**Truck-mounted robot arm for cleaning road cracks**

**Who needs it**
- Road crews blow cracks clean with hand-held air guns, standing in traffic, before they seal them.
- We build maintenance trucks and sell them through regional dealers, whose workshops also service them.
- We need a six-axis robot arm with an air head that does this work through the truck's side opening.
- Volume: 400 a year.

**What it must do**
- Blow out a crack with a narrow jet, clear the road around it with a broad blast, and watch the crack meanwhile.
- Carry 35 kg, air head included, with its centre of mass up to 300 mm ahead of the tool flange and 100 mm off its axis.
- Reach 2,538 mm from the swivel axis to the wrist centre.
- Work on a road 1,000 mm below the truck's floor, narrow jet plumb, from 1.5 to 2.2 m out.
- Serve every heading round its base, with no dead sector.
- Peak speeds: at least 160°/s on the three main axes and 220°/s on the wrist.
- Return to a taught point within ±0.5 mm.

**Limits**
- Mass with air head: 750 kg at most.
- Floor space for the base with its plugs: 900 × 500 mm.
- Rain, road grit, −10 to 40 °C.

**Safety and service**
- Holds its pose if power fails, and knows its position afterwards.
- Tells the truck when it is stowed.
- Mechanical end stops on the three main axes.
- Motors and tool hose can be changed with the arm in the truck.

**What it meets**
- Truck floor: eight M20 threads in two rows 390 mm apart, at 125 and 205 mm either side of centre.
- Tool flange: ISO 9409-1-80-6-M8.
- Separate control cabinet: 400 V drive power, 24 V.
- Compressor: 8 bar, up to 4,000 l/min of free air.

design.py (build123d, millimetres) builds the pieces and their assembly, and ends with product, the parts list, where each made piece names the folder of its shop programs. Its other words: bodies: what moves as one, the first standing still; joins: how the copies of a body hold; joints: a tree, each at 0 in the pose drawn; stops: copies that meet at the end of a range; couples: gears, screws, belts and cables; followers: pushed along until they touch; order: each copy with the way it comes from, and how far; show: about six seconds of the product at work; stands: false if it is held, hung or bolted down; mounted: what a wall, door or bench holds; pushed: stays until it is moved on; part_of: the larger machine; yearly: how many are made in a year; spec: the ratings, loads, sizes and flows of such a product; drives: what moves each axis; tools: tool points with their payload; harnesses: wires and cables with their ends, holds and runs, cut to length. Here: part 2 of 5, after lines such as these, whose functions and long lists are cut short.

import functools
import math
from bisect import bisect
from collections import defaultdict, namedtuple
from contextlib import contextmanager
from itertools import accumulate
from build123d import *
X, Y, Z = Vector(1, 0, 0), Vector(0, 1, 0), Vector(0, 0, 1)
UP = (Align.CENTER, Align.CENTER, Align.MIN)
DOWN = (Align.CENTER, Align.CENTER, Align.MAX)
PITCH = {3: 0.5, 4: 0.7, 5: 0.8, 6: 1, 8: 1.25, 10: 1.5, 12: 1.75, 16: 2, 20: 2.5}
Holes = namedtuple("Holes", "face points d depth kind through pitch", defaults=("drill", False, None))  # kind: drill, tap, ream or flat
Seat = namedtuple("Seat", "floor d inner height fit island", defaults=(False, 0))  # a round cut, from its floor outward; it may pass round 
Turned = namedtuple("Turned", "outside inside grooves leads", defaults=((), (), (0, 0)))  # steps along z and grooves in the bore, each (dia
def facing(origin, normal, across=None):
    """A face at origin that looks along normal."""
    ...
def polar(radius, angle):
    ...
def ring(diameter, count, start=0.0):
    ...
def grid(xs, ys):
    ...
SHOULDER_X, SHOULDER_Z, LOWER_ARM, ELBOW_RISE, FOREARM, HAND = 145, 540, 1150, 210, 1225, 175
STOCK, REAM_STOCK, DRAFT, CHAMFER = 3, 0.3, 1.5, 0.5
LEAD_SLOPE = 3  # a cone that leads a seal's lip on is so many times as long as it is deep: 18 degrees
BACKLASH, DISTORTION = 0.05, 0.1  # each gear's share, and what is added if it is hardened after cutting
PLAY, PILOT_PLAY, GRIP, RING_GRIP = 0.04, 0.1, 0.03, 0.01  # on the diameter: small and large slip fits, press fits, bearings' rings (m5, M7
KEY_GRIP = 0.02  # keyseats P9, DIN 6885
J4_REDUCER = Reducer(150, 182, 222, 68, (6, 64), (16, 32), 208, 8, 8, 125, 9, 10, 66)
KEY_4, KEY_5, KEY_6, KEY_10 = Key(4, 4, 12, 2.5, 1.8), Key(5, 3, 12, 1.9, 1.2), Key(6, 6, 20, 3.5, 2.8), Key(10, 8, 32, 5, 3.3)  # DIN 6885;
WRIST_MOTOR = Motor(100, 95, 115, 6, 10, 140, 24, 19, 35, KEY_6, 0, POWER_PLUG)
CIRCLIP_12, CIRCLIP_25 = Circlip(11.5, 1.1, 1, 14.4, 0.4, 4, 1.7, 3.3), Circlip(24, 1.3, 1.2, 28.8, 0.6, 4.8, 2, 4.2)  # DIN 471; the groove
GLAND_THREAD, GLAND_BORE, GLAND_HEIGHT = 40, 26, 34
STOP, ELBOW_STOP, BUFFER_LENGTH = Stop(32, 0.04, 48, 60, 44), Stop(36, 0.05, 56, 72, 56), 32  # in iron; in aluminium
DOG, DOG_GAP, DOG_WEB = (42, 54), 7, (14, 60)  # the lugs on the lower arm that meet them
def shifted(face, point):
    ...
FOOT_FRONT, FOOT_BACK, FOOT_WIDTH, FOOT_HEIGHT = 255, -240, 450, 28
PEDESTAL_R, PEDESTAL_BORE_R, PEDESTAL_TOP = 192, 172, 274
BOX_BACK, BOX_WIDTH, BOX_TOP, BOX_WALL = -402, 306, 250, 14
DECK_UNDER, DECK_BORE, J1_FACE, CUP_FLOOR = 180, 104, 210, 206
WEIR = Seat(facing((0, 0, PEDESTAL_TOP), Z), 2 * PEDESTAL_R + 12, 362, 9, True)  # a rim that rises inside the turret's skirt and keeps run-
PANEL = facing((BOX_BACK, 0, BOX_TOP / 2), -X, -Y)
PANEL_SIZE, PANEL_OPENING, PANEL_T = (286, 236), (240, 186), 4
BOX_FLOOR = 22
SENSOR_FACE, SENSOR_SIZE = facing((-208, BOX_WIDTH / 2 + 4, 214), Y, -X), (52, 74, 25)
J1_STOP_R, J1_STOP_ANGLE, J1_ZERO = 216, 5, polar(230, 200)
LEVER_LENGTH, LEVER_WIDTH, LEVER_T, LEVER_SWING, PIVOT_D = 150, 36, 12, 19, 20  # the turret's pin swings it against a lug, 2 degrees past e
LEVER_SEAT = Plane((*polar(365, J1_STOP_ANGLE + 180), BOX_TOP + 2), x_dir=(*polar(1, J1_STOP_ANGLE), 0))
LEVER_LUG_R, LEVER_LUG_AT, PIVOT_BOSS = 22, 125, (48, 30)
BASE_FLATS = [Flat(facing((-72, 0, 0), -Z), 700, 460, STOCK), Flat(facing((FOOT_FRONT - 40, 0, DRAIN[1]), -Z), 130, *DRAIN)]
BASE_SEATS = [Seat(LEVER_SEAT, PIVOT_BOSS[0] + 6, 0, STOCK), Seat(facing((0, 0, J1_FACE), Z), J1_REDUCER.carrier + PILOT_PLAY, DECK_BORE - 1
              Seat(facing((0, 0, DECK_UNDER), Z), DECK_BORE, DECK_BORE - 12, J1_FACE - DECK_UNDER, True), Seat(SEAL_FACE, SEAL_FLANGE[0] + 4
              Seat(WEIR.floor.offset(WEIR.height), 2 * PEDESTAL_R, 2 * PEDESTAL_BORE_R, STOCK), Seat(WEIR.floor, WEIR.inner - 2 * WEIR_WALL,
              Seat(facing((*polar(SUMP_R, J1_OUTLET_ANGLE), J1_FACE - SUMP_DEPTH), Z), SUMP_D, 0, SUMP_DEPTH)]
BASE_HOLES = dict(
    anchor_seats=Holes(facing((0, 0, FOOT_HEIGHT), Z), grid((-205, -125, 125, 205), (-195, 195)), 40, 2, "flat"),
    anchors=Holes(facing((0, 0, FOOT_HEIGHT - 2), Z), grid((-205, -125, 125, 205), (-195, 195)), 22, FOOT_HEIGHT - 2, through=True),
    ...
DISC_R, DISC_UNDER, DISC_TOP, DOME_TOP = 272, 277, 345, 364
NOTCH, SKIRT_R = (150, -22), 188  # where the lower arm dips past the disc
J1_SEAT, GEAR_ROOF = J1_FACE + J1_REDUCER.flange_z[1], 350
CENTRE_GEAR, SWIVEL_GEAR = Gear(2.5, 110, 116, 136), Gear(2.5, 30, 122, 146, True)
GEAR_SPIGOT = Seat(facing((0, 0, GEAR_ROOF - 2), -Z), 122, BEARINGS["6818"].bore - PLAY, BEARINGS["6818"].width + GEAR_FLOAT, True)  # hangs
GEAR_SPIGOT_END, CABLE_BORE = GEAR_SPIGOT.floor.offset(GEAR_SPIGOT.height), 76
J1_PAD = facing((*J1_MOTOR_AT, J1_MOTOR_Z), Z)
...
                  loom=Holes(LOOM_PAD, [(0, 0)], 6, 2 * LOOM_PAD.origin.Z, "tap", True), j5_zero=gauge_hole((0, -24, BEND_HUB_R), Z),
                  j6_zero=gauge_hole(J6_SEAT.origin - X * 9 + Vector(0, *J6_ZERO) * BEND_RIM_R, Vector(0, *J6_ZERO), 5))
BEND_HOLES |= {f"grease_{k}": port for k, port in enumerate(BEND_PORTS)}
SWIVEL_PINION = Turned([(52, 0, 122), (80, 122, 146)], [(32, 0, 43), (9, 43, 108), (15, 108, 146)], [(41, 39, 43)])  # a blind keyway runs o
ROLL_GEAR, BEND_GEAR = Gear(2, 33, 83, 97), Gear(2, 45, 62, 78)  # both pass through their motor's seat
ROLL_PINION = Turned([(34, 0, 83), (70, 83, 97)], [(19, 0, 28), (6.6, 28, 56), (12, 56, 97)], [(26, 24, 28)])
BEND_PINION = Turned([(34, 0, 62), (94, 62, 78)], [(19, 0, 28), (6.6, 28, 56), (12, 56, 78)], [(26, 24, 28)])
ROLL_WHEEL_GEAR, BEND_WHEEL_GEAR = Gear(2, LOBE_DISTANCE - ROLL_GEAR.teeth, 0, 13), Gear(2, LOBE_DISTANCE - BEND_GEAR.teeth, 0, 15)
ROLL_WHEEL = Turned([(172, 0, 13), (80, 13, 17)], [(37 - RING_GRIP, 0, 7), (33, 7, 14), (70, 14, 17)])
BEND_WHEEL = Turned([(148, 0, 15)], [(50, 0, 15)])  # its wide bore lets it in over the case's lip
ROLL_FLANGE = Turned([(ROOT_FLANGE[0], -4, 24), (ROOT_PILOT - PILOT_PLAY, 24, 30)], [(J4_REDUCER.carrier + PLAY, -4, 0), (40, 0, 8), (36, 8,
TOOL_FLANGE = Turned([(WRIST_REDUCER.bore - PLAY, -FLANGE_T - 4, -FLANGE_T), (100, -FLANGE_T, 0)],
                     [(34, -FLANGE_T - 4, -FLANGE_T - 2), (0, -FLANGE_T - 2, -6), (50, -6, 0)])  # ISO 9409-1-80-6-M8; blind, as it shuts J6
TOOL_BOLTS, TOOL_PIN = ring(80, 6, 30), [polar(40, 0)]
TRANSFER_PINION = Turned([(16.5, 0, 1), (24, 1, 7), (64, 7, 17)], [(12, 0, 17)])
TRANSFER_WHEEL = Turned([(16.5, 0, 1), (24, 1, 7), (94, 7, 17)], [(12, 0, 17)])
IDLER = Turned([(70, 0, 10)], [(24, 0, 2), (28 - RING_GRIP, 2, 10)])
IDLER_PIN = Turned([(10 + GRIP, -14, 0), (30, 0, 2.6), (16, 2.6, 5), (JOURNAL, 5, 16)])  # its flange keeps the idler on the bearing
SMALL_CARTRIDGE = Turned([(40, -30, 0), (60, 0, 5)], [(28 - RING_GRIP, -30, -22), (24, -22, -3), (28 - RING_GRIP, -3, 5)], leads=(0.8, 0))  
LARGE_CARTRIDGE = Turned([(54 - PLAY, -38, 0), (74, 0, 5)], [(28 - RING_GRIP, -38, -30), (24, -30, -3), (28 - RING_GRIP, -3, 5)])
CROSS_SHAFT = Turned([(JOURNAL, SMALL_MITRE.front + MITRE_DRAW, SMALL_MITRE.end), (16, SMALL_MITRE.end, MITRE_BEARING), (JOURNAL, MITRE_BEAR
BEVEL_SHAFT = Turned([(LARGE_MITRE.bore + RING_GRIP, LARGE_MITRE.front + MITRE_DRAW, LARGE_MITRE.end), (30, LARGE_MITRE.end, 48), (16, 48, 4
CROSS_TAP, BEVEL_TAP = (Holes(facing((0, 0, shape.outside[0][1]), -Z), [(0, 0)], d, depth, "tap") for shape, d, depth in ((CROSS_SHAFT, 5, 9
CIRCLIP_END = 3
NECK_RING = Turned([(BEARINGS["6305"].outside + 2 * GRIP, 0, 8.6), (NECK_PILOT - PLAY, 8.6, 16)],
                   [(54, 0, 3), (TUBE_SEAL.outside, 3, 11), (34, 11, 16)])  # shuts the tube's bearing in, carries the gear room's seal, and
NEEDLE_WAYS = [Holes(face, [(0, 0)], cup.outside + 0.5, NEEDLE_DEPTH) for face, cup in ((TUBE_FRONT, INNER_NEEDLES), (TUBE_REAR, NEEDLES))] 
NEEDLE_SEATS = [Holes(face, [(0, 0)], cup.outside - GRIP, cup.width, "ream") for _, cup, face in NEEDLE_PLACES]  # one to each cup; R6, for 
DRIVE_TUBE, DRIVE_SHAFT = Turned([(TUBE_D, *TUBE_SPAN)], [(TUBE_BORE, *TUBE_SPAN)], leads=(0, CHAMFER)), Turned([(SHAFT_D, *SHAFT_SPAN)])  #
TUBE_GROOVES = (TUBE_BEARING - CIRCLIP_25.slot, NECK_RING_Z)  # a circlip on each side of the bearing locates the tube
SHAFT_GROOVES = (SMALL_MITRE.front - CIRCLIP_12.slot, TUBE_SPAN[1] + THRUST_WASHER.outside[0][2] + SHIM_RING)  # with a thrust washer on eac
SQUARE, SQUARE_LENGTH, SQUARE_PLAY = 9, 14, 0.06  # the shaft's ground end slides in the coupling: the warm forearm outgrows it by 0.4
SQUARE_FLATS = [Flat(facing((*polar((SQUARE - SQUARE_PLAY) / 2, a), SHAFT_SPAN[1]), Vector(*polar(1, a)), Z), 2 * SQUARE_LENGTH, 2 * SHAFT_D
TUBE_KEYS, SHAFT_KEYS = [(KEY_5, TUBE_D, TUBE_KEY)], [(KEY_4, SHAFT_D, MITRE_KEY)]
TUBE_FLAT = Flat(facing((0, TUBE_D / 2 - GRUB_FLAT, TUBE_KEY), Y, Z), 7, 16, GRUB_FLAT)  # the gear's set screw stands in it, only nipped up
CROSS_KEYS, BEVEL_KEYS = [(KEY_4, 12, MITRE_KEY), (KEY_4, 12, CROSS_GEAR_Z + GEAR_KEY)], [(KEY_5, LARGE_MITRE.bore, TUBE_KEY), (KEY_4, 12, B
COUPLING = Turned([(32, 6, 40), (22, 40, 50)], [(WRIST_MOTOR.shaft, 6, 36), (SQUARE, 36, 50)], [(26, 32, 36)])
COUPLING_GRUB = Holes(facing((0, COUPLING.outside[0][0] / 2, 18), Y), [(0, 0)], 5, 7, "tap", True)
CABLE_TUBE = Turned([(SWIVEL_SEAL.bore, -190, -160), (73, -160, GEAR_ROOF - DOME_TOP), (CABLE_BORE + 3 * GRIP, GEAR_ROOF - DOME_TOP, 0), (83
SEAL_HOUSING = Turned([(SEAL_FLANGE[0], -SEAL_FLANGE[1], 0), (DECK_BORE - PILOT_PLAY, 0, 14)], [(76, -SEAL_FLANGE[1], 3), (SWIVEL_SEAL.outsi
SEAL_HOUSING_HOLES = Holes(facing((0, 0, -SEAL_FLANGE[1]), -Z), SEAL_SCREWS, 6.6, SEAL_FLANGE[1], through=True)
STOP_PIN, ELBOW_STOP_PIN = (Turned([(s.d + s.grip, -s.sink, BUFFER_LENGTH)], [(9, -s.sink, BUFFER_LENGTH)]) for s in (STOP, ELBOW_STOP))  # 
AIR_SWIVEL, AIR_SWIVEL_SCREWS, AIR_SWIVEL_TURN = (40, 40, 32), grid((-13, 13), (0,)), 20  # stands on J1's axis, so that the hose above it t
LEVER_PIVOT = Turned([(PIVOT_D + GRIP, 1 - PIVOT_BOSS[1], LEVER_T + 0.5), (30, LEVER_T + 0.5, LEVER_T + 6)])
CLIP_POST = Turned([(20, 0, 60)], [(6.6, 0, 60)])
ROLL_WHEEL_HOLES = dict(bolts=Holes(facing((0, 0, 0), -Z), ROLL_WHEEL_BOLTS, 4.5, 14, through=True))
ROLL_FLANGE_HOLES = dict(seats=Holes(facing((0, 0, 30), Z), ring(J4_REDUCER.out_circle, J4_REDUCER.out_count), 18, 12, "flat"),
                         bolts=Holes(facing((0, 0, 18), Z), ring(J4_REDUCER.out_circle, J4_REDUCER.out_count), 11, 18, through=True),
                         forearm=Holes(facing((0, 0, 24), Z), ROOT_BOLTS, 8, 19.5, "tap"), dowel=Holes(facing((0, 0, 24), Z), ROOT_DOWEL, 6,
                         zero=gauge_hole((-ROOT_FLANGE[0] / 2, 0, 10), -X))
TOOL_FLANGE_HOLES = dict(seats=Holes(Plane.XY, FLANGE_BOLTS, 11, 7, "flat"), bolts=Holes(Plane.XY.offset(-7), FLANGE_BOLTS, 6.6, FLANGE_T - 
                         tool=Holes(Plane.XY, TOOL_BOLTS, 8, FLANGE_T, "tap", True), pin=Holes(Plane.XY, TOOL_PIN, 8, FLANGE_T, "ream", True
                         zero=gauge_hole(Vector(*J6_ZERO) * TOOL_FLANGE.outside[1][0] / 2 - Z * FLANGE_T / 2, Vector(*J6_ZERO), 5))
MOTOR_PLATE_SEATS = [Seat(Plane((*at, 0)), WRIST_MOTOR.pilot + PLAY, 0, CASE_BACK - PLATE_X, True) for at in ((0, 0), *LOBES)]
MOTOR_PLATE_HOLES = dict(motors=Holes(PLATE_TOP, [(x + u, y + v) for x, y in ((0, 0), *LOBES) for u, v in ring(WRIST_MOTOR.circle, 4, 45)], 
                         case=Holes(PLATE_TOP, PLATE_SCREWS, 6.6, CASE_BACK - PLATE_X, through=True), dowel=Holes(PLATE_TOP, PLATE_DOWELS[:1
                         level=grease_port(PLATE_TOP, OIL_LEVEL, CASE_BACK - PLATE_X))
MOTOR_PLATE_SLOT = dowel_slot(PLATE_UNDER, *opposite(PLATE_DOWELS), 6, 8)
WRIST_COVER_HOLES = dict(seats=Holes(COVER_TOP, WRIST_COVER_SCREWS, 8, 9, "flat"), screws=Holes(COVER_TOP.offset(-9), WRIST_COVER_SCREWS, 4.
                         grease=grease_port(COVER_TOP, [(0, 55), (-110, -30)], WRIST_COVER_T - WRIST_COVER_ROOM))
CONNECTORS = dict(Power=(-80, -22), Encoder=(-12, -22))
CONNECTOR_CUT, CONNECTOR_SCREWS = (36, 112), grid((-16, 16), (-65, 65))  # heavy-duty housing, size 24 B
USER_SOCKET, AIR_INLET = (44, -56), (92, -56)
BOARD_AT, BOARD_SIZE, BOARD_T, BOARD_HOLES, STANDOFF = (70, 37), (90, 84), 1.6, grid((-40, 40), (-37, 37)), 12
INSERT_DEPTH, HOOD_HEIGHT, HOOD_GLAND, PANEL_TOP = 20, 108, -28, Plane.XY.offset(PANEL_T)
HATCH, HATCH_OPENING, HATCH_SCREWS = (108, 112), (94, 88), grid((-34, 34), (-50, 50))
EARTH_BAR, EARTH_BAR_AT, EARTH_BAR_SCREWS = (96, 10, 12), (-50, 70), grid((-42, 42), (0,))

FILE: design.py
PANEL_HOLES = dict(base=Holes(PANEL_TOP, [*BASE_HOLES["panel"].points], 6.6, PANEL_T, through=True), user=Holes(PANEL_TOP, [USER_SOCKET, AIR_INLET], 20.5, PANEL_T, through=True),
                   hatch=Holes(PANEL_TOP, [(BOARD_AT[0] + u, BOARD_AT[1] + v) for u, v in HATCH_SCREWS], 4, PANEL_T, "tap", True),
                   earth=Holes(shifted(PANEL_TOP, EARTH_BAR_AT), EARTH_BAR_SCREWS, 4.5, PANEL_T, through=True),
                   housings=Holes(PANEL_TOP, [(x + u, y + v) for x, y in CONNECTORS.values() for u, v in CONNECTOR_SCREWS], 4, PANEL_T, "tap", True))

# ---- Tool head: z points away from the flange, x along the head
UNION_D, UNION_ROTOR_D, UNION_T = 128, 100, 40
LOOM_D, LOOM_CLIP = 24, (150, -56)  # the tool's hose and cable; their clamp on the elbow, from the air unit's pad
UNION_PORTS = (-82, 21)  # they look back at the hand's clamp, inside the ring that the valves sweep
STAY_SPAN, STAY_T = HAND + UNION_T / 2 - STAY_PAD.origin.X, 3
STAY_HOLES = Holes(Plane.XY.offset(STAY_T), grid((0, STAY_SPAN), (-8, 8)), 5.5, STAY_T, through=True)
HEAD_PLATE, HEAD_PLATE_Y, SIDE_PLATE, MANIFOLD = (270, 150, 12), -25, (12, 80, 110), (480, 90, 60)
MANIFOLD_Z = UNION_T + HEAD_PLATE[2] + SIDE_PLATE[2]
SIDE_X, SIDE_SCREWS = (HEAD_PLATE[0] - SIDE_PLATE[0]) / 2, (-9, 9)
GALLERY_Y, GALLERY_Z, GALLERY_D = 28, 35, 20.5  # the supply's at +y; the jets' at -y, behind the valve of the wide nozzle
JET_PITCH, OUTLET_X, VALVE_X, AIR_WAY = 62, 162, 192, 12
VALVE_SIZE, VALVE_SCREWS = (96, 80, 212), [(-40, -31), (40, -31)]
CAMERA_SIZE, CAMERA_Y = (200, 44, 84), -78  # it looks along the lance, past the manifold
CAMERA_SCREWS = grid((-80, 80), (CAMERA_Y,))
JET = Turned([(12, -11, -3), (9.6, -3, 0), (24, 0, 30), (16, 30, 52), (10, 52, 68)], [(6, -11, 22), (5.5, 22, 58), (2.5, 58, 68)])  # bores
WIDE_NOZZLE = Turned([(20, -15, -4), (17.6, -4, 0), (52, 0, 90), (44, 90, 175)], [(14, -15, 150), (4, 150, 175)])  # bores
LANCE_HOLDER = Turned([(20, -15, -4), (17.6, -4, 0), (64, 0, 50), (54, 50, 155), (34, 155, 300)], [(14, -15, 130), (15, 130, 270), (16, 270, 300)])
LANCE_D, LANCE_WALL, LANCE_SPAN = 16, 3, (270, 640)
LANCE = Turned([(LANCE_D - PILOT_PLAY, *LANCE_SPAN)], [(LANCE_D - 2 * LANCE_WALL, *LANCE_SPAN)])  # ground under the drawn tube's scatter, so that the clamps slide on
LANCE_NOZZLE = (8, 90, 6)  # outside, length, bore: its tip stands ahead of knife and hose
CLAMP, CLAMP_NOSE, CLAMP_Z = (110, 30, 25), 20, (330, 566)  # along the lance
SHROUD, SHROUD_X, SHROUD_Z, SHROUD_SCREWS = (84, 410, 3), 96, 305, (66, 82)
KNIFE_Z, KNIFE_LENGTH, KNIFE_DEPTH, KNIFE_SCREWS = 700, 80, 28, (76, 116)
KNIFE_BACK = -CLAMP[1] / 2 - SHROUD[2]  # on the shroud's far side, so that its hose passes beside the nozzle
KNIFE_PORT = Holes(facing((SHROUD_X - KNIFE_LENGTH / 2, KNIFE_BACK - KNIFE_DEPTH / 2, 0), -X), [(0, 0)], 12, 10, "tap", False, 1.5)
SHROUD_HOLES = Holes(Plane.XY.offset(SHROUD[2]), grid(SHROUD_SCREWS, CLAMP_Z) + grid(KNIFE_SCREWS, (KNIFE_Z,)), 5.5, SHROUD[2], through=True)
HEAD_PLATE_HOLES = dict(lines=Holes(Plane.XY.offset(HEAD_PLATE[2]), [(0, 0)], 60, HEAD_PLATE[2], "flat", True),
                        flange=Holes(Plane.XY.offset(HEAD_PLATE[2]), TOOL_BOLTS, 9, HEAD_PLATE[2], through=True),
                        others=Holes(Plane.XY.offset(HEAD_PLATE[2]), grid((-SIDE_X, SIDE_X), SIDE_SCREWS) + CAMERA_SCREWS, 6.6, HEAD_PLATE[2], through=True))
SIDE_PLATE_HOLES = dict(top=Holes(facing((0, 0, 0), -Z, -X), grid((0,), SIDE_SCREWS), 6, 16, "tap"), bottom=Holes(Plane.XY.offset(SIDE_PLATE[2]), grid((0,), SIDE_SCREWS), 6, 16, "tap"))
MANIFOLD_TOP, MANIFOLD_UNDER = facing((0, 0, 0), -Z, -X), Plane.XY.offset(MANIFOLD[2])
MANIFOLD_ENDS = {k: facing((s * MANIFOLD[0] / 2, 0, GALLERY_Z), X * s) for k, s in (("a", 1), ("b", -1))}
MANIFOLD_HOLES = dict(
    **{f"gallery_{k}": Holes(face, grid((-GALLERY_Y, GALLERY_Y), (0,)), GALLERY_D, MANIFOLD[0] / 2, through=True) for k, face in MANIFOLD_ENDS.items()},
    **{f"plug_{k}": Holes(face, grid((-GALLERY_Y, GALLERY_Y), (0,)), 22, 14, "tap", False, 1.5) for k, face in MANIFOLD_ENDS.items()},
    jets=Holes(MANIFOLD_UNDER, [(k * JET_PITCH, -GALLERY_Y) for k in range(-2, 3)], 12, 18, "tap", True, 1.5),
    outlets=Holes(MANIFOLD_UNDER, grid((-OUTLET_X, OUTLET_X), (0,)), 20, 17, "tap", False, 1.5),
    outlet_ways=Holes(MANIFOLD_TOP, grid((-OUTLET_X, OUTLET_X), (0,)), AIR_WAY, 40, through=True),
    feeds=Holes(MANIFOLD_TOP, [*grid((-VALVE_X, VALVE_X), (GALLERY_Y,)), (VALVE_X, -GALLERY_Y)], AIR_WAY, 28, through=True),
    inlet=Holes(MANIFOLD_TOP, [(0, GALLERY_Y)], 20, 14, "tap", False, 1.5), inlet_way=Holes(MANIFOLD_TOP, [(0, GALLERY_Y)], 14, 30, through=True),
    valves=Holes(MANIFOLD_TOP, [(s * VALVE_X + u, v) for s in (-1, 1) for u, v in VALVE_SCREWS], 6, 14, "tap"),
    side_seats=Holes(MANIFOLD_UNDER, grid((-SIDE_X, SIDE_X), SIDE_SCREWS), 11, 7, "flat"),
    sides=Holes(MANIFOLD_UNDER.offset(-7), grid((-SIDE_X, SIDE_X), SIDE_SCREWS), 6.6, MANIFOLD[2] - 7, through=True))
CLAMP_HOLES = dict(lance=Holes(Plane.XY.offset(CLAMP[2] / 2), [(0, 0)], LANCE_D, CLAMP[2], "ream", True),
                   port=Holes(facing((-CLAMP_NOSE, 0, 0), -X), [(0, 0)], 12, 15, "tap", True, 1.5),
                   grub=Holes(facing((0, CLAMP[1] / 2, 0), Y), [(0, 0)], 5, 8, "tap", True),
                   shroud=Holes(facing((0, -CLAMP[1] / 2, 0), -Y), grid(SHROUD_SCREWS, (0,)), 5, 12, "tap"))
JET_HOLE, NOZZLE_HOLE, HOLDER_HOLE = (Holes(facing((0, shape.outside[2][0] / 2, 15), Y), [(0, 0)], 4, 4) for shape in (JET, WIDE_NOZZLE, LANCE_HOLDER))  # for a pin spanner, DIN 1810 B
HOLDER_HOLES = dict(grubs=Holes(facing((0, 17, 285), Y), grid((0,), (-7, 7)), 5, 10, "tap", True), spanner=HOLDER_HOLE)
LANCE_HOLES = dict(bleed=Holes(facing((-LANCE_D / 2, 0, CLAMP_Z[1]), -X), [(0, 0)], 6, LANCE_WALL + 1, through=True),
                   tip=Holes(Plane.XY.offset(LANCE_SPAN[1]), [(0, 0)], 12, 15, "tap", False, 1.5))


# ---- Sculpted bodies
def section(x, y0, y1, z0, z1, n, mid, slope, side):
    """The outline across X at x: y0 to y1 wide at height mid, z0 to z1 high. n: 2 an ellipse, 3 full, 6 nearly square; (above, below) if they differ. Both halves lean in from mid by slope, the draft."""
    y, half, edges = (y0 + y1) / 2, (y1 - y0) / 2, []
    for high, power in zip((z1 - mid, z0 - mid), n if isinstance(n, tuple) else (n, n)):
        if abs(high) < 1e-6:
            edges.append(Edge.make_line((x, y1, mid), (x, y0, mid)))
            continue
        lean = min(slope * abs(high), 0.6 * half)
        turns = [k * math.pi / 400 for k in range(401)]
        rise = [abs(math.sin(t)) ** (2 / power) if 0 < k < 400 else 0 for k, t in enumerate(turns)]
        fine = [Vector(x, y + (half - lean * r) * math.copysign(abs(math.cos(t)) ** (2 / power), math.cos(t)), mid + high * r) for t, r in zip(turns, rise)]
        run = [0, *accumulate((b - a).length for a, b in zip(fine, fine[1:]))]
        spots = [(bisect(run, s := run[-1] * k / 12) - 1, s) for k in range(1, 12)]
        points = [fine[0], *(fine[i] + (fine[i + 1] - fine[i]) * ((s - run[i]) / (run[i + 1] - run[i])) for i, s in spots), fine[-1]]
        ways = [Vector(0, -lean, way * high).normalized() * (run[-1] / 12) for way in (1, -1)]
        edges.append(Edge.make_spline(points, ways, parameters=list(range(13)), scale=False))
    return Wire([edges[side < 0], Edge.make_line((x, y0, mid), (x, y1, mid))] if side else edges)


def rounded(s, depth, how):
    """Rows that close the end s over depth: a "dome", a barrel about "y" or "z" (which narrows at its tip, for draft), or "flat" with an edge of that radius."""
    x, y0, y1, z0, z1, n, mid = s
    y, out = (y0 + y1) / 2, []
    for f in (0.12, 0.2, 0.3, 0.4, 0.5, 0.6, 0.7, 0.8, 0.87, 0.93, 0.97, 0.99, 1):
        fy, fz = {"dome": (f, f), "y": (1, f), "z": (f, 1 - (1 - f) ** 4 * 1.3), "flat": (1, 1)}[how]
        edge = abs(depth) * (1 - f) * (how == "flat")
        out.append((x + depth * (1 - math.sqrt(1 - f * f)), y + (y0 - y) * fy + edge, y + (y1 - y) * fy - edge, mid + (z0 - mid) * fz + edge, mid + (z1 - mid) * fz - edge, n, mid))
    return out


def even(rows):
    """Rows at even steps, on curves that pass through the given ones and never overshoot them: a loft through uneven sections bulges."""
    flat = [(*r[:5], *(r[5] if isinstance(r[5], tuple) else (r[5], r[5])), r[6]) for r in rows]
    steps = [math.hypot(b[0] - a[0], max(abs(v - u) for u, v in zip(a[1:5], b[1:5]))) for a, b in zip(flat, flat[1:])]
    rates = [[(v - u) / h for u, v in zip(a, b)] for a, b, h in zip(flat, flat[1:], steps)]
    slopes = [rates[0], *([2 * p * q / (p + q) if p * q > 0 else 0 for p, q in zip(a, b)] for a, b in zip(rates, rates[1:])), rates[-1]]
    out, count = [], min(max(round(sum(steps) / 15), 20), 40)
    for i in range(count):
        s, k = i * sum(steps) / (count - 1), 0
        while k < len(steps) - 1 and s > steps[k]:
            s, k = s - steps[k], k + 1
        t, h = s / steps[k], steps[k]
        r = [(1 + 2 * t) * (1 - t) ** 2 * a + t * (1 - t) ** 2 * h * p + t * t * (3 - 2 * t) * b + t * t * (t - 1) * h * q for a, b, p, q in zip(flat[k], flat[k + 1], slopes[k], slopes[k + 1])]
        out.append((*r[:5], (r[5], r[6]), r[7]))
    return out


def laid(rows, wall, start, end, past):
    rows = [(*r[:5], r[5] if len(r) > 5 else 2.5, r[6] if len(r) > 6 else (r[3] + r[4]) / 2) for r in rows]
    if wall:
        slope = lambda k, i: (rows[min(k + 1, len(rows) - 1)][i] - rows[max(k - 1, 0)][i]) / (rows[min(k + 1, len(rows) - 1)][0] - rows[max(k - 1, 0)][0])
        rows = [(r[0], *(r[i] + wall * math.hypot(1, slope(k, i)) * (1 if i % 2 else -1) for i in range(1, 5)), *r[5:]) for k, r in enumerate(rows)]
    for way, how in ((1, start), (-1, end)):
        first, rest = (rows[0], rows[1:]) if way > 0 else (rows[-1], rows[-2::-1])
        first = (first[0] + way * (wall if how else -past * bool(wall)), *first[1:])
        rows = ((rounded(first, way * max(how[0] - wall, 1), how[1]) if how else [first]) + rest)[::way]
    return even(rows)


def body(rows, wall=0.0, start=None, end=None, side=0, past=1.0, draft=1.5, at=Plane.XY):
    """A smooth solid along X through rows (x, y0, y1, z0, z1, n, mid); n and mid may be left off; mid = z0 (a flat bottom) is for solid bodies with square or dome ends only.
    start, end: (depth, "dome", "y", "z" or "flat") closes that end inside the first or last x, round or with an edge radius, and the next row lies further in than depth; None cuts it square and leaves it open.
    With wall: the room inside, which runs past an open end. side: 1 or -1 gives only what lies above or below mid; a room then reaches 1 past it, so that a half shell is the one less the other. at: where X, Y and Z lie."""
    rows = [(*r[:6], r[6] - side * bool(wall)) for r in laid(rows, wall, start, end, past)]
    near = [(rows[max(k - 1, 0)], rows[min(k + 1, len(rows) - 1)]) for k in range(len(rows))]
    steep = [min(math.hypot(1, max(abs(b[1] - a[1]), abs(b[2] - a[2])) / (b[0] - a[0])), 4) for a, b in near]
    return Solid.make_loft([at * section(*r, math.tan(math.radians(draft)) * s, side) for r, s in zip(rows, steep)])


# ---- Features, each made in the part that is being built
def drill_size(holes):
    """The stock drill that goes before a tap or a reamer."""
    if holes.kind not in ("tap", "ream"):
        return holes.d
    core = holes.d - (REAM_STOCK if holes.kind == "ream" else holes.pitch or PITCH[holes.d])
    return round(core, 1) if core < 13 else round(core * 2) / 2


def drilled_depth(holes):
    """How far the drill's full diameter goes: past the thread or the reamed length."""
    return holes.depth + {"tap": 2.5 * (holes.pitch or PITCH.get(holes.d, 0)), "ream": 1.5}.get(holes.kind, 0) * (not holes.through)


def drill(*patterns):
    """Holes; a blind one ends in its drill's point."""
    cutters = []
    for h in patterns:
        r, deep = h.d / 2, drilled_depth(h)
        core, full = drill_size(h) / 2, deep if h.kind == "ream" else h.depth
        if h.through or h.kind == "flat":
            end = [(r, -h.depth - h.through), (0, -h.depth - h.through)]
        else:
            end = list(dict.fromkeys([(r, -full), (core, -full), (core, -deep), (0, -deep - 0.6 * core)]))
        cutter = Solid.revolve(Face(Wire.make_polygon([(u, 0, v) for u, v in [(0, 1), (r, 1), *end]])), 360, Axis.Z)
        cutters += [cutter.moved(h.face.location * Pos(*p)) for p in h.points]
    add(cutters, mode=Mode.SUBTRACT)


def cut_slot(slot):
    with BuildSketch(slot.face) as outline:
        SlotOverall(slot.length, slot.width)
    extrude(outline.sketch, amount=-slot.depth, mode=Mode.SUBTRACT)


def machine(seats, flats=()):
    """The faces and seats that are cut on a casting."""
    for flat in flats:
        with Locations(flat.floor):
            Box(flat.width, flat.length, flat.height + 1, align=UP, mode=Mode.SUBTRACT)
    for seat in seats:
        if seat.island:
            spigot(Seat(seat.floor, seat.d, seat.island, seat.height + 1))
        else:
            boss(seat.floor, seat.d, seat.height + 1, Mode.SUBTRACT)
        if seat.fit:
            with Locations(seat.floor.offset(seat.height - CHAMFER)):
                Cone(seat.d / 2, seat.d / 2 + 2 * CHAMFER, 2 * CHAMFER, align=UP, mode=Mode.SUBTRACT)


def spin(face, points, radii=None, mode=Mode.ADD):
    """An outline of (radius, height) turned about the face's normal; radii rounds some of its corners."""
    with BuildSketch() as outline:
        Polygon(*points, align=None)
        for corner, radius in (radii or {}).items():
            fillet(outline.vertices().sort_by_distance((*points[corner], 0))[0], radius)
    add(Solid.revolve(Plane.XZ * outline.face(), 360, Axis.Z).moved(face.location), mode=mode)


def boss(face, d, height, mode=Mode.ADD):
    """A cylinder from the face: outward, or inward with a negative height."""
    with Locations(face):
        Cylinder(d / 2, abs(height), align=UP if height > 0 else DOWN, mode=mode)


def pad(face, width, length, corner, height, taper=0.0, mode=Mode.ADD):
    with BuildSketch(face) as outline:
        RectangleRounded(width, length, corner)
    extrude(outline.sketch, amount=height, taper=taper, mode=mode)


def hull(face, circles):
    """The outline round circles ((x, y), radius), which are given anticlockwise."""
    tangents = []
    for (p, r), (q, s) in zip(circles, circles[1:] + circles[:1]):
        tangents.append(math.degrees(math.atan2(q[1] - p[1], q[0] - p[0]) - math.acos((r - s) / math.dist(p, q))))
    arcs = [[Vector(*p) + Vector(*polar(r, a + (b - a) % 360 * t)) for t in (0, 0.5, 1)] for (p, r), a, b in zip(circles, tangents[-1:] + tangents, tangents)]
    edges = [e for arc, after in zip(arcs, arcs[1:] + arcs[:1]) for e in (Edge.make_three_point_arc(*arc), Edge.make_line(arc[2], after[0]))]
    return face * Face(Wire(edges))


def spigot(seat):
    """A face cut round seat.inner, which is left standing; a fit is chamfered."""
    r, rim, top = seat.inner / 2, seat.d / 2, seat.height
    edge = [(rim, top + CHAMFER), (r - 2 * CHAMFER, top + CHAMFER), (r, top - CHAMFER)] if seat.fit else [(rim, top), (r, top)]
    spin(seat.floor, [(r, 0), (rim, 0), *edge], mode=Mode.SUBTRACT)


def casting(skin, room, seats, holes, flats=(), spigots=()):
    """A link: its outside with machining stock, less its core, then machined."""
    with BuildPart() as link:
        add(skin)
        add(room, mode=Mode.SUBTRACT)
        machine(seats, flats)
        for seat in spigots:
            spigot(seat)
        drill(*holes.values())
    return link.part


# ---- Castings
@functools.cache
def base_skin():
    floor, lean, rim = Plane.XY.offset(-STOCK), math.tan(math.radians(DRAFT)), PEDESTAL_TOP + WEIR.height + 2 * STOCK
    with BuildPart() as skin:
        pad(floor.shift_origin(((BOX_BACK + 6) / 2, 0, -STOCK)), -BOX_BACK - 6, BOX_WIDTH, 14, BOX_TOP + STOCK, 1.1)
        fillet(skin.edges().group_by(Axis.Z)[-1], 8)
        spin(floor, [(0, 0), (PEDESTAL_R + 16, 0), (PEDESTAL_R + 16, FOOT_HEIGHT + 2), (PEDESTAL_R, FOOT_HEIGHT + 6), (PEDESTAL_R - 5, rim), (0, rim)], {3: 10, 4: 3})
        fillet(skin.new_edges, 8)
        pad(floor.shift_origin(((FOOT_FRONT + FOOT_BACK) / 2, 0, -STOCK)), FOOT_FRONT - FOOT_BACK, FOOT_WIDTH, 26, FOOT_HEIGHT + STOCK, 3)
        pad(PANEL, PANEL_SIZE[0] + 4, PANEL_SIZE[1] + 4, 10, -21)
        pad(SENSOR_FACE, 56, 60, 6, -16)
        fillet(skin.new_edges, 2)
        with Locations(LEVER_SEAT.offset(-4)):
            Cone(PIVOT_BOSS[0] / 2, PIVOT_BOSS[0] / 2 - 1, 4 + STOCK, align=UP)
            with Locations([Rot(0, 0, side * LEVER_SWING) * Pos(LEVER_LUG_AT, side * (LEVER_WIDTH / 2 + LEVER_LUG_R)) for side in (-1, 1)]):
                Cone(LEVER_LUG_R + 4 * lean, LEVER_LUG_R - LEVER_T * lean, 4 + LEVER_T, align=UP)
        spin(Plane.XY, [(0, J1_FACE + 6), (138, J1_FACE + 6), (142, CUP_FLOOR), (PEDESTAL_BORE_R, CUP_FLOOR), (PEDESTAL_BORE_R + 90 * lean, CUP_FLOOR + 90), (0, CUP_FLOOR + 90)], {2: 5, 3: 10}, Mode.SUBTRACT)  # the reducer's cup
    return skin.part


@functools.cache
def base_room():
    with BuildPart() as room:
        spin(Plane.XY, [(0, -20), (PEDESTAL_BORE_R, -20), (PEDESTAL_BORE_R - 4, DECK_UNDER), (DECK_BORE / 2 - STOCK, DECK_UNDER), (DECK_BORE / 2 - STOCK, J1_FACE + 20), (0, J1_FACE + 20)], {2: 24, 3: 4})
        pad(PANEL.offset(10), *PANEL_OPENING, 16, -60)
        pad(facing((BOX_BACK + 20, 0, (BOX_TOP - BOX_WALL + BOX_FLOOR) / 2), X), BOX_WIDTH - 2 * BOX_WALL - 8, BOX_TOP - BOX_WALL - BOX_FLOOR, 14, 186)
        pad(facing((BOX_BACK + 100, 0, BOX_FLOOR + 66), X), 200, 132, 14, 220)
        boss(LEVER_SEAT, PIVOT_BOSS[0], -PIVOT_BOSS[1], Mode.SUBTRACT)
    return room.part


def make_base():
    return casting(base_skin(), base_room(), BASE_SEATS, BASE_HOLES, BASE_FLATS, [WEIR])


@functools.cache
def turret_skin():
    under, thick = Plane.XY.offset(DISC_UNDER - STOCK), DISC_TOP - DISC_UNDER + STOCK
    left = facing(J2_SEAT.origin - Y * STOCK, Y)
    wide = J2_MOTOR_Y + STOCK - left.origin.Y
    with BuildPart() as skin:
        spin(under, [(0, 0), (DISC_R, 0), (DISC_R - 3, thick), (0, thick)], {2: 10})
        pad(Plane((NOTCH[0] + 150, NOTCH[1] - 150, under.origin.Z)), 300, 300, 10, thick, -DRAFT, Mode.SUBTRACT)
        spin(under, [(0, 0), (SKIRT_R, 0), (SKIRT_R - 1, 40), (168, thick), (0, thick)], {2: 20})
        pad(under.shift_origin((15, 0, under.origin.Z)), 280, 520, 16, thick, DRAFT)
        for x, side in grid((-98, 128), (-1, 1)):  # pads for the lifting brackets
            pad(under.shift_origin((x, side * 253, under.origin.Z)), 38, 24, 4, thick - 3, 1.2)
        spin(Plane.XY, [(0, DISC_TOP - 5), (172, DISC_TOP - 5), (160, DOME_TOP), (0, DOME_TOP)], {2: 12})
        boss(J2_SEAT, 2 * UPRIGHT_R - 8, 300, Mode.SUBTRACT)  # room for the arm's hub
        spin(J1_PAD, [(0, -150), (94, -150), (90, -30), (0, -30)])
        fillet(skin.new_edges, 8)
        pad(J1_PAD.offset(STOCK), 184, 184, 18, -34)
        spin(left, [(0, 0), (UPRIGHT_R, 0), (UPRIGHT_R - 2, 56), (160, 66), (136, wide), (0, wide)], {2: 12, 3: 20})
        with BuildSketch(facing((0, left.origin.Y + 6, 0), -Y)) as leg:
            Polygon((44, DISC_TOP - 10), (246, DISC_TOP - 10), (256, 375), (300, 450), (0, 470), (44, 420), align=None)
        extrude(leg.sketch, amount=-46)
        for x in (84, 188):
            with BuildSketch(facing((x, 0, 0), X)) as rib:
                Polygon((80, DISC_TOP - 10), (290 - 0.56 * x, DISC_TOP - 10), (124, 420), (80, 420), align=None)
            extrude(rib.sketch, amount=10, both=True)
        for face in J2_STOPS:
            boss(face.offset(STOCK), STOP.boss, left.origin.Y - LUG_Y)
        extrude(hull(J2_SEAT.offset(STOCK), [((0, UPRIGHT_R - 20), 30), ((0, J2_ZERO_R), EAR[0] / 2)]), amount=EAR[1], dir=Y)
    return skin.part


@functools.cache
def turret_room():
    hub, bore, end = GEAR_SPIGOT.inner / 2 + STOCK, CABLE_BORE / 2 - STOCK, GEAR_SPIGOT_END.origin.Z - STOCK
    with BuildPart() as room:
        spin(Plane.XY, [(196, DISC_UNDER - 10), (252, DISC_UNDER - 10), (249, DISC_TOP - 18), (199, DISC_TOP - 18)], {2: 10, 3: 10})
        with Locations((0, 0, DISC_TOP)), PolarLocations(224, 8, 1.5):  # ribs
            Box(80, 16, 200, mode=Mode.SUBTRACT)
        for at, d in ((TARGET_AT, 32), (J1_ZERO, 20), (polar(J1_STOP_R, J1_STOP_ANGLE), STOP.boss)):
            boss(Plane((*at, DISC_TOP)), d, -100, Mode.SUBTRACT)
        boss(J1_PAD.offset(-178), 116, 60, Mode.SUBTRACT)  # the wall and floor of the pinion's pocket
        with Locations((NOTCH[0] + 135, -150, DISC_TOP)):
            Box(300, 300, 200, mode=Mode.SUBTRACT)
        spin(Plane.XY, [(0, DISC_UNDER - 10), (172, DISC_UNDER - 10), (172, J1_SEAT - STOCK), (142, J1_SEAT - STOCK), (142, GEAR_ROOF), (hub, GEAR_ROOF), (hub, end), (bore, end), (bore, DOME_TOP + 10), (0, DOME_TOP + 10)])
        spin(J1_PAD, [(0, -166), (46, -166), (46, -128), (70, -112), (70, -50), (54, -36), (54, 10), (0, 10)], {1: 4, 3: 10, 4: 10})
        spin(J2_SEAT, [(0, 10), (139, 10), (139, -22), (132, -58), (54, -58), (54, -100), (0, -100)], {3: 3, 4: 8})
    return room.part


def make_turret():
    return casting(turret_skin(), turret_room(), TURRET_SEATS, TURRET_HOLES, TURRET_FLATS, [GEAR_SPIGOT])


@functools.cache
def lower_arm_skin():
    with BuildPart() as skin:
        add(body(ARM_ROWS, **ARM_ENDS))
        add(body(ARM_BAND))
        with Locations(BAND_LUG):
            Cone(22, 17, 34, align=DOWN)
            fillet(skin.new_edges, 3)
        for name, hub in HUBS.items():
            root = facing((hub.x + hub.dog, hub.face + 7, 0), Y)
            pad(DOG_TIPS[name], *DOG, 20, hub.face - DOG_TIPS[name].origin.Y, -DRAFT)
            pad(root, *DOG, 20, -13, -45)
            boss(facing((hub.x, hub.face + PILOT_DEPTH + STOCK, 0), Y), hub.reducer.carrier + 28, -36)
            boss(facing((hub.x, hub.rim - STOCK, 0), -Y), hub.recess + 2 * COVER_RIM, -34)
    return skin.part


@functools.cache
def lower_arm_room():
    with BuildPart() as room:
        add(body(ARM_ROWS, ARM_WALL, **ARM_ENDS))
        for hub in HUBS.values():
            inner = facing((hub.x, hub.face, 0), Y)
            boss(inner.offset(20), hub.reducer.carrier + 20, -hub.wall - 22, Mode.SUBTRACT)
            pad(facing((hub.x + hub.dog, hub.face + 20, 0), Y), *DOG_WEB, 6, -160, mode=Mode.SUBTRACT)  # ties the lug to the far wall
            boss(facing((hub.x, hub.rim, 0), -Y), hub.recess + 2 * COVER_RIM + 4, -23, Mode.SUBTRACT)
            boss(facing((hub.x, hub.rim + 30, 0), -Y), hub.recess, 40)
            boss(inner.offset(-2), 100, 14)
    return room.part


def make_lower_arm():
    return casting(lower_arm_skin(), lower_arm_room(), ARM_SEATS, ARM_HOLES)


def gear_case_outline(face, centre, lobe, rise=0):
    return hull(face, [((0, rise), centre), (LOBES[0], lobe), (LOBES[1], lobe)])

@functools.cache
def elbow_housing_skin():
    width = J3_MOTOR_Y - J3_SEAT.origin.Y
    with BuildPart() as skin:
        extrude(gear_case_outline(CASE_REAR.offset(STOCK), CASE_R, LOBE_R), amount=CASE_FRONT - CASE_BACK + STOCK, dir=X)
        fillet(skin.edges().group_by(Axis.X)[-1], 12)
        spin(J4_SEAT, [(0, STOCK), (J4_BOSS_R, STOCK), (J4_BOSS_R, -36), (CASE_R - 6, -66), (0, -66)], {2: 20})
        spin(J3_SEAT, [(0, STOCK), (BARREL_R, STOCK), (BARREL_R, 34 - width), (122, -width - STOCK), (0, -width - STOCK)], {2: 60})
        extrude(hull(J3_SEAT.offset(STOCK), [((20, 20), 60), (J3_STOPS[0], 26), (BRACKET_SCREWS[1], 16), (J3_STOPS[1], 26)]), amount=EAR[1], dir=Y)
        extrude(hull(J3_SEAT.offset(STOCK), [((0, 20 - BARREL_R), 30), ((0, -J3_DOG_R), EAR[0] / 2)]), amount=EAR[1], dir=Y)
        extrude(hull(J3_SEAT.offset(STOCK), [(at, ELBOW_STOP.boss / 2) for at in J3_STOPS]), amount=ELBOW_LUG, dir=Y)  # one lug for both stops
        with BuildSketch(facing((0, -76, 0), -Y)) as neck:
            Polygon((-50, 100), (100, -60), (170, 60), (170, 170), (52, 170), (52, 132), align=None)
            fillet(neck.vertices().sort_by_distance((170, 60, 0))[0], 60)
        for y in (0, 90):  # two webs
            extrude(Pos(0, y, 0) * neck.sketch, amount=-14)
        with Locations((22, -24, 116)):
            Box(60, 104, 32)
        pad(VALVE_PAD, 84, 44, 8, -20)
        fillet(skin.new_edges, 3)
        boss(POST_PAD, 28, -24)
        fillet(skin.new_edges, 3)
        boss(FAN_PAD, 24, -34)
        boss(OIL_DRAIN, 26, -50)
    return skin.part


@functools.cache
def elbow_housing_room():
    with BuildPart() as room:
        extrude(gear_case_outline(CASE_REAR.offset(10), ROOM_R, LOBE_ROOM_R, ROOM_RISE), amount=CASE_FRONT - CASE_BACK - 3, dir=X)
        fillet(room.edges().group_by(Axis.X)[-1], 4)
        boss(J4_SEAT.offset(10), J4_REDUCER.body - 2 * STOCK, -70)
        spin(J3_SEAT, [(0, 10), (98, 10), (98, -34), (118, -48), (118, -100), (100, -114), (54, -114), (54, -160), (0, -160)], {2: 10, 3: 10, 4: 10, 5: 10, 6: 8})
        spin(CASE_REAR, [(0, -24), (92, -24), (92, -89), (0, -89)], {1: 8, 2: 3})
    return room.part


def make_elbow_housing():
    return casting(elbow_housing_skin(), elbow_housing_room(), ELBOW_SEATS, ELBOW_HOLES, ELBOW_FLATS)


@functools.cache
def forearm_skin():
    root, neck = FOREARM_LINE[0], FOREARM_LINE[-1]
    with BuildPart() as skin:
        with BuildSketch() as outline:
            with BuildLine():
                Spline(*FOREARM_LINE, tangents=((1, 0), (1, 0)))
                Polyline(neck, (neck[0], NECK_FLANGE[0] / 2), (FOREARM_FRONT + STOCK, NECK_FLANGE[0] / 2), (FOREARM_FRONT + STOCK, 0),
                         (FOREARM_BACK - STOCK, 0), (FOREARM_BACK - STOCK, ROOT_FLANGE[0] / 2), (root[0], ROOT_FLANGE[0] / 2), root)
            make_face()
            fillet([outline.vertices().sort_by_distance(corner)[0] for corner in (root, neck)], 3)
        revolve(axis=Axis.X)
        with Locations(HOSE_PAD):
            Cone(14, 12, 12, align=DOWN)
            fillet(skin.new_edges, 3)
    return skin.part


@functools.cache
def forearm_room():
    along, line = facing((0, 0, 0), X), [(x, r - FOREARM_WALL) for x, r in FOREARM_LINE]
    with BuildPart() as room:
        with BuildSketch():
            with BuildLine():
                Spline(*line, tangents=((1, 0), (1, 0)))
                Polyline(line[-1], (line[-1][0], 0), (line[0][0], 0), line[0])
            make_face()
        revolve(axis=Axis.X)
        boss(along.offset(FOREARM_BACK - 10), 150, 40)
        boss(along.offset(FOREARM_FRONT - 24), 53, 44)
    return room.part


def make_forearm():
    return casting(forearm_skin(), forearm_room(), FOREARM_SEATS, FOREARM_HOLES, spigots=FLANGE_BACKS)


def keyhole(face, head, tail, blend=16):
    """The outline of a wrist cheek."""
    with BuildSketch(face) as outline:
        Circle(head)
        SlotCenterPoint((CROSS_X / 2, 0), (0, 0), 2 * tail)
        fillet(outline.vertices().filter_by(lambda v: abs(math.hypot(v.X, v.Y) - head) < 0.01 and abs(abs(v.Y) - tail) < 0.01), blend)
    return outline.sketch


@functools.cache
def wrist_fork_skin():
    with BuildPart() as skin:
        extrude(keyhole(LEFT_CHEEK.offset(STOCK), CHEEK_R, CHEEK_TAIL_R), amount=THROAT - LEFT_Y - STOCK)
        extrude(keyhole(RIGHT_CHEEK.offset(STOCK), CHEEK_R, CHEEK_TAIL_R), amount=THROAT + RIGHT_Y - STOCK)
        fillet(skin.edges().filter_by(lambda e: abs(abs(e.center().Y) - THROAT) < 0.01), 2.5)
        spin(facing((0, THROAT, 0), -Y), [(0, -4), (CHEEK_R, -4), (CHEEK_R, 0), (CHEEK_R - 10, 10), (0, 10)])  # carries the J5 reducer
        boss(facing((0, -THROAT, 0), Y), 80, THROAT + BEND_RIGHT_Y - 2)
        boss(facing((CROSS_X, -THROAT, 0), Y), 2 * NECK_R + 4, 2 * THROAT)
        spin(FORK_BACK, [(0, STOCK), (NECK_FLANGE[0] / 2, STOCK), (NECK_FLANGE[0] / 2, -NECK_FLANGE[1]), (NECK_R, -NECK_FLANGE[1]), (NECK_R, -70), (0, -70)], {2: 1.5, 3: 3})
    return skin.part


@functools.cache
def wrist_fork_room():
    with BuildPart() as room:
        spin(facing((CROSS_X, 0, 0), Y), [(0, -80), (17, -80), (17, -30), (33, -30), (33, 38), (24, 38), (24, 106), (0, 106)], {3: 4, 4: 3})
        boss(FORK_BACK.offset(10), 56, -80)
        spin(J5_SEAT, [(0, -20), (53.5, -20), (53.5, STOCK), (64.5, STOCK), (64.5, 50), (0, 50)])
        boss(RIGHT_CHEEK.offset(10), 34, -40)
    return room.part


def make_wrist_fork():
    return casting(wrist_fork_skin(), wrist_fork_room(), FORK_SEATS, FORK_HOLES, FORK_FLATS)


@functools.cache
def bend_housing_skin():
    seat = J6_SEAT.origin.X
    with BuildPart() as skin:
        boss(facing((0, BEND_RIGHT_Y - STOCK, 0), Y), 2 * BEND_HUB_R, J5_FACE_Y - BEND_RIGHT_Y + 2 * STOCK)
        spin(facing((0, 0, 0), X), [(0, 0), (BEND_NECK_R, 0), (BEND_NECK_R, 61), (BEND_RIM_R, seat - 24), (BEND_RIM_R, seat + STOCK), (0, seat + STOCK)], {2: 14, 3: 10})
        fillet(skin.new_edges, 3)
        pad(STAY_PAD, 18, 32, 4, -12)
        extrude(hull(LOOM_PAD, [((0, 0), 10), ((-3, 40), 13)]), amount=2 * LOOM_PAD.origin.Z, dir=-Z)
    return skin.part


@functools.cache
def bend_housing_room():
    seat = J6_SEAT.origin.X
    with BuildPart() as room:
        spin(facing((0, 0, 0), X), [(0, 0), (21.5, 0), (21.5, 27), (17, 28), (17, 44), (21.5, 46), (21.5, 62), (50, seat - 24), (53.5, seat - 14), (53.5, seat + 10), (0, seat + 10)])
        spin(facing((0, 0, 0), -Y), [(0, -10), (24, -10), (24, 10 - BEND_RIGHT_Y), (0, 10 - BEND_RIGHT_Y)], {1: 6})
    return room.part


def make_bend_housing():
    return casting(bend_housing_skin(), bend_housing_room(), BEND_SEATS, BEND_HOLES)


# ---- Turned pieces and gears
def step_line(steps, side, edge=CHAMFER, leads=(0, 0)):
    """(radius, z) along steps with their edges chamfered; side is 1 outside and -1 in a bore."""
    points = []
    for k, (d, start, end) in enumerate(steps):
        for z, way, other in ((start, 1, k - 1), (end, -1, k + 1)):
            rise = side * (d - steps[other][0]) / 2 if 0 <= other < len(steps) else d
            if side < 0 and d < 25 and 0 <= other < len(steps):  # a drilled step stays sharp
                rise = 0
            c = min(edge, 0.3 * (end - start), rise / 2)
            lead = 0 if 0 <= other < len(steps) else leads[way < 0]
            points += [(d / 2 - side * (lead or c), z), (d / 2, z + way * (LEAD_SLOPE * lead or c))][::way] if rise > 0 else [(d / 2, z)]
    return points


def turn(shape):
    outside = step_line(shape.outside, 1, leads=shape.leads)
    spin(Plane.XY, outside + (step_line(shape.inside, -1) or [(0, outside[0][1]), (0, outside[-1][1])])[::-1])
    for d, start, end in shape.grooves:
        boss(Plane.XY.offset(start), d, end - start, Mode.SUBTRACT)


def turned(shape, *holes):
    with BuildPart() as piece:
        turn(shape)
        if holes:
            drill(*holes)
    return piece.part


def backlash(gear):
    return round(BACKLASH + DISTORTION * gear.hardened, 2)


def cut_teeth(gear):
    """Involute teeth of 20 degrees, with a tooth on +x."""
    m, pitch = gear.module, gear.module * gear.teeth / 2
    base, root = pitch * math.cos(math.radians(20)), pitch - 1.25 * m
    roll = lambda r: math.tan(a := math.acos(min(base / r, 1))) - a
    flank = lambda r, side: polar(r, side * math.degrees((math.pi * m / 2 + backlash(gear)) / (2 * pitch) + roll(r) - roll(pitch)))
    foot = max(base, root + 0.45 * m)
    with BuildSketch() as gap:
        with BuildLine():
            for side in (1, -1):
                ThreePointArc(flank(foot, side), flank(pitch, side), flank(pitch + 1.1 * m, side))
            Line(flank(pitch + 1.1 * m, 1), flank(pitch + 1.1 * m, -1))
            half = flank(foot, 1)[1]
            Polyline(flank(foot, 1), (root + 0.12 * m, half - 0.14 * m), (root, half - 0.36 * m), (root, 0.36 * m - half), (root + 0.12 * m, 0.14 * m - half), flank(foot, -1))
        make_face()
    cutter = Solid.extrude(Pos(0, 0, gear.start) * gap.face(), Z * (gear.end - gear.start))
    add([Rot(0, 0, (k + 0.5) * 360 / gear.teeth) * cutter for k in range(gear.teeth)], mode=Mode.SUBTRACT)


def hub_keyway(key, bore, start, end):
    with Locations((0, 0, start)):
        Box(bore / 2 + key.hub_depth, key.width, end - start, align=(Align.MIN, Align.CENTER, Align.MIN), mode=Mode.SUBTRACT)


def shaft_key(key, d, z, mode=Mode.SUBTRACT):
    """The key's seat on +x, or the key itself."""
    with BuildSketch(facing((d / 2 - key.shaft_depth, 0, z), X, Z)) as slot:
        SlotOverall(key.length, key.width - KEY_GRIP * (mode == Mode.SUBTRACT))
    extrude(slot.sketch, amount=key.height, mode=mode)


def circlip_groove(z, clip=CIRCLIP_12):
    d, width = clip.groove, clip.slot
    spin(Plane.XY, [(d / 2, z), (d, z), (d, z + width), (d / 2, z + width)], mode=Mode.SUBTRACT)


def keyway_run(shape):
    """A blind keyway ends in the groove at the bore's floor, where the chips break off."""
    bore, start, end = shape.inside[0]
    return bore, start, end - 2 * bool(shape.grooves)


def spur_gear(shape, gear, key=None, holes=()):
    with BuildPart() as wheel:
        turn(shape)
        cut_teeth(gear)
        if key:
            hub_keyway(key, *keyway_run(shape))
        if holes:
            drill(*holes)
    return wheel.part


def make_swivel_pinion():
    return spur_gear(SWIVEL_PINION, SWIVEL_GEAR, KEY_10)


def make_roll_pinion():
    return spur_gear(ROLL_PINION, ROLL_GEAR, KEY_6)


def make_bend_pinion():
    return spur_gear(BEND_PINION, BEND_GEAR, KEY_6)


def make_roll_wheel():
    return spur_gear(ROLL_WHEEL, ROLL_WHEEL_GEAR, holes=ROLL_WHEEL_HOLES.values())


def make_bend_wheel():
    return spur_gear(BEND_WHEEL, BEND_WHEEL_GEAR)


def make_transfer_pinion():
    return spur_gear(TRANSFER_PINION, TRANSFER["pinion"], KEY_4)


def make_idler():
    return spur_gear(IDLER, TRANSFER["idler"])


def make_transfer_wheel():
    return spur_gear(TRANSFER_WHEEL, TRANSFER["wheel"], KEY_4)


def shaft(shape, keys=(), groove=False, tap=None):
    with BuildPart() as piece:
        turn(shape)
        for seat in keys:
            shaft_key(*seat)
        if groove:
            circlip_groove(shape.outside[-1][2] - CIRCLIP_END)
        if tap:
            drill(tap)
    return piece.part


def make_drive_tube():
    with BuildPart() as tube:
        add(shaft(DRIVE_TUBE, TUBE_KEYS))
        drill(*NEEDLE_WAYS)
        drill(*NEEDLE_SEATS)
        machine((), [TUBE_FLAT])
        for z in TUBE_GROOVES:
            circlip_groove(z, CIRCLIP_25)
    return tube.part


def make_drive_shaft():
    with BuildPart() as piece:
        add(shaft(DRIVE_SHAFT, SHAFT_KEYS))
        for z in SHAFT_GROOVES:
            circlip_groove(z)
        machine((), SQUARE_FLATS)
    return piece.part


def make_cross_shaft():
    return shaft(CROSS_SHAFT, CROSS_KEYS, True, CROSS_TAP)


def make_bevel_shaft():
    return shaft(BEVEL_SHAFT, BEVEL_KEYS, True, BEVEL_TAP)


def make_idler_pin():
    return shaft(IDLER_PIN, groove=True)


def make_coupling():
    with BuildPart() as coupling:
        turn(COUPLING)
        hub_keyway(WRIST_MOTOR.key, *keyway_run(COUPLING))
        Box(SQUARE, SQUARE, COUPLING.inside[-1][2], align=UP, mode=Mode.SUBTRACT)
        drill(COUPLING_GRUB)
    return coupling.part


def cartridge_holes(shape):
    return Holes(Plane.XY.offset(CARTRIDGE_FLANGE), ring(shape.outside[1][0] - 10, 4, 45), 4.5, CARTRIDGE_FLANGE, through=True)


def make_small_cartridge():
    return turned(SMALL_CARTRIDGE, cartridge_holes(SMALL_CARTRIDGE))


def make_large_cartridge():
    return turned(LARGE_CARTRIDGE, cartridge_holes(LARGE_CARTRIDGE))


def cartridge_shim(shape):
    with BuildPart() as shim:
        Cylinder(shape.outside[1][0] / 2, CARTRIDGE_SHIM, align=UP)
        Hole(round(shape.outside[0][0]) / 2 + 0.5)
        drill(cartridge_holes(shape))
    return shim.part


def make_small_shim():
    return cartridge_shim(SMALL_CARTRIDGE)


def make_large_shim():
    return cartridge_shim(LARGE_CARTRIDGE)


def make_roll_flange():
    return turned(ROLL_FLANGE, *ROLL_FLANGE_HOLES.values())


def make_tool_flange():
    return turned(TOOL_FLANGE, *TOOL_FLANGE_HOLES.values())


def make_cable_tube():
    return turned(CABLE_TUBE)


def make_stop_pin():
    return turned(STOP_PIN)


def make_lever_pivot():
    return turned(LEVER_PIVOT)


def make_elbow_stop_pin():
    return turned(ELBOW_STOP_PIN)


def make_neck_ring():
    return turned(NECK_RING)


def make_seal_housing():
    return turned(SEAL_HOUSING, SEAL_HOUSING_HOLES)


def make_clip_post():
    return turned(CLIP_POST)


# ---- Plates and covers
def make_motor_plate():
    thick = CASE_BACK - PLATE_X
    with BuildPart() as plate:
        extrude(gear_case_outline(Plane.XY, CASE_R, LOBE_R), amount=thick, dir=Z)
        split(bisect_by=facing((0, -PLATE_DROP, 0), Y))
        machine(MOTOR_PLATE_SEATS)
        drill(*MOTOR_PLATE_HOLES.values())
        cut_slot(MOTOR_PLATE_SLOT)
    return plate.part


def wrist_cover_room():
    return keyhole(Plane.XY, 64, 38, 12)


def make_wrist_cover():
    with BuildPart() as cover:
        extrude(keyhole(Plane.XY, CHEEK_R, CHEEK_TAIL_R), amount=WRIST_COVER_T)
        fillet(cover.edges().group_by(Axis.Z)[-1], WRIST_COVER_EDGE)
        extrude(wrist_cover_room(), amount=WRIST_COVER_ROOM, mode=Mode.SUBTRACT)
        drill(*WRIST_COVER_HOLES.values())
    return cover.part


def hub_cover_holes(hub):
    return [Holes(Plane.XY.offset(COVER_T), ring(hub.recess + COVER_RIM, 6, 30), 6.6, COVER_T, through=True), Holes(Plane.XY.offset(COVER_T), [(0, 0)], GLAND_THREAD + 0.5, COVER_T, through=True)]


def hub_cover(hub):
    """One half: the two close round the gland when the harness is in."""
    with BuildPart() as cover:
        Cylinder(hub.recess / 2 + COVER_RIM, COVER_T, align=UP)
        drill(*hub_cover_holes(hub))
        split(bisect_by=facing((0, 0.1, 0), Y))
    return cover.part


def make_shoulder_cover():
    return hub_cover(HUBS["shoulder"])


def make_elbow_cover():
    return hub_cover(HUBS["elbow"])


def make_cable_bracket():
    with BuildPart() as bracket:
        extrude(hull(Plane.XY, [(BRACKET_SCREWS[0], 14), (BRACKET_EYE, 36)]), amount=BRACKET_T, dir=Z)
        drill(Holes(Plane.XY.offset(BRACKET_T), BRACKET_SCREWS, 9, BRACKET_T, through=True))
        with BuildSketch(Pos(*BRACKET_EYE) * Rot(0, 0, BRACKET_ANGLE)):  # open, for the gland on its harness
            SlotCenterPoint((30, 0), (0, 0), GLAND_THREAD + 0.5)
        extrude(amount=BRACKET_T, mode=Mode.SUBTRACT)
        fillet(bracket.edges().filter_by(Axis.Z).sort_by_distance((0, 0, 0))[-2:], 2)
    return bracket.part


LOOM_TAP = Holes(Plane.XY.offset(BRACKET_T), [LOOM_CLIP], 6, BRACKET_T, "tap", True)


def make_loom_bracket():
    with BuildPart() as bracket:
        rear, front = ELBOW_HOLES["valve"].points
        extrude(hull(Plane.XY, [(rear, 18), (LOOM_CLIP, 14), (front, 18)]), amount=BRACKET_T, dir=Z)
        drill(Holes(LOOM_TAP.face, [rear, front], 6.6, BRACKET_T, through=True), LOOM_TAP)
    return bracket.part


AIR_SWIVEL_TAPS = Holes(facing((0, 0, 0), -Z), AIR_SWIVEL_SCREWS, 6, 9, "tap")
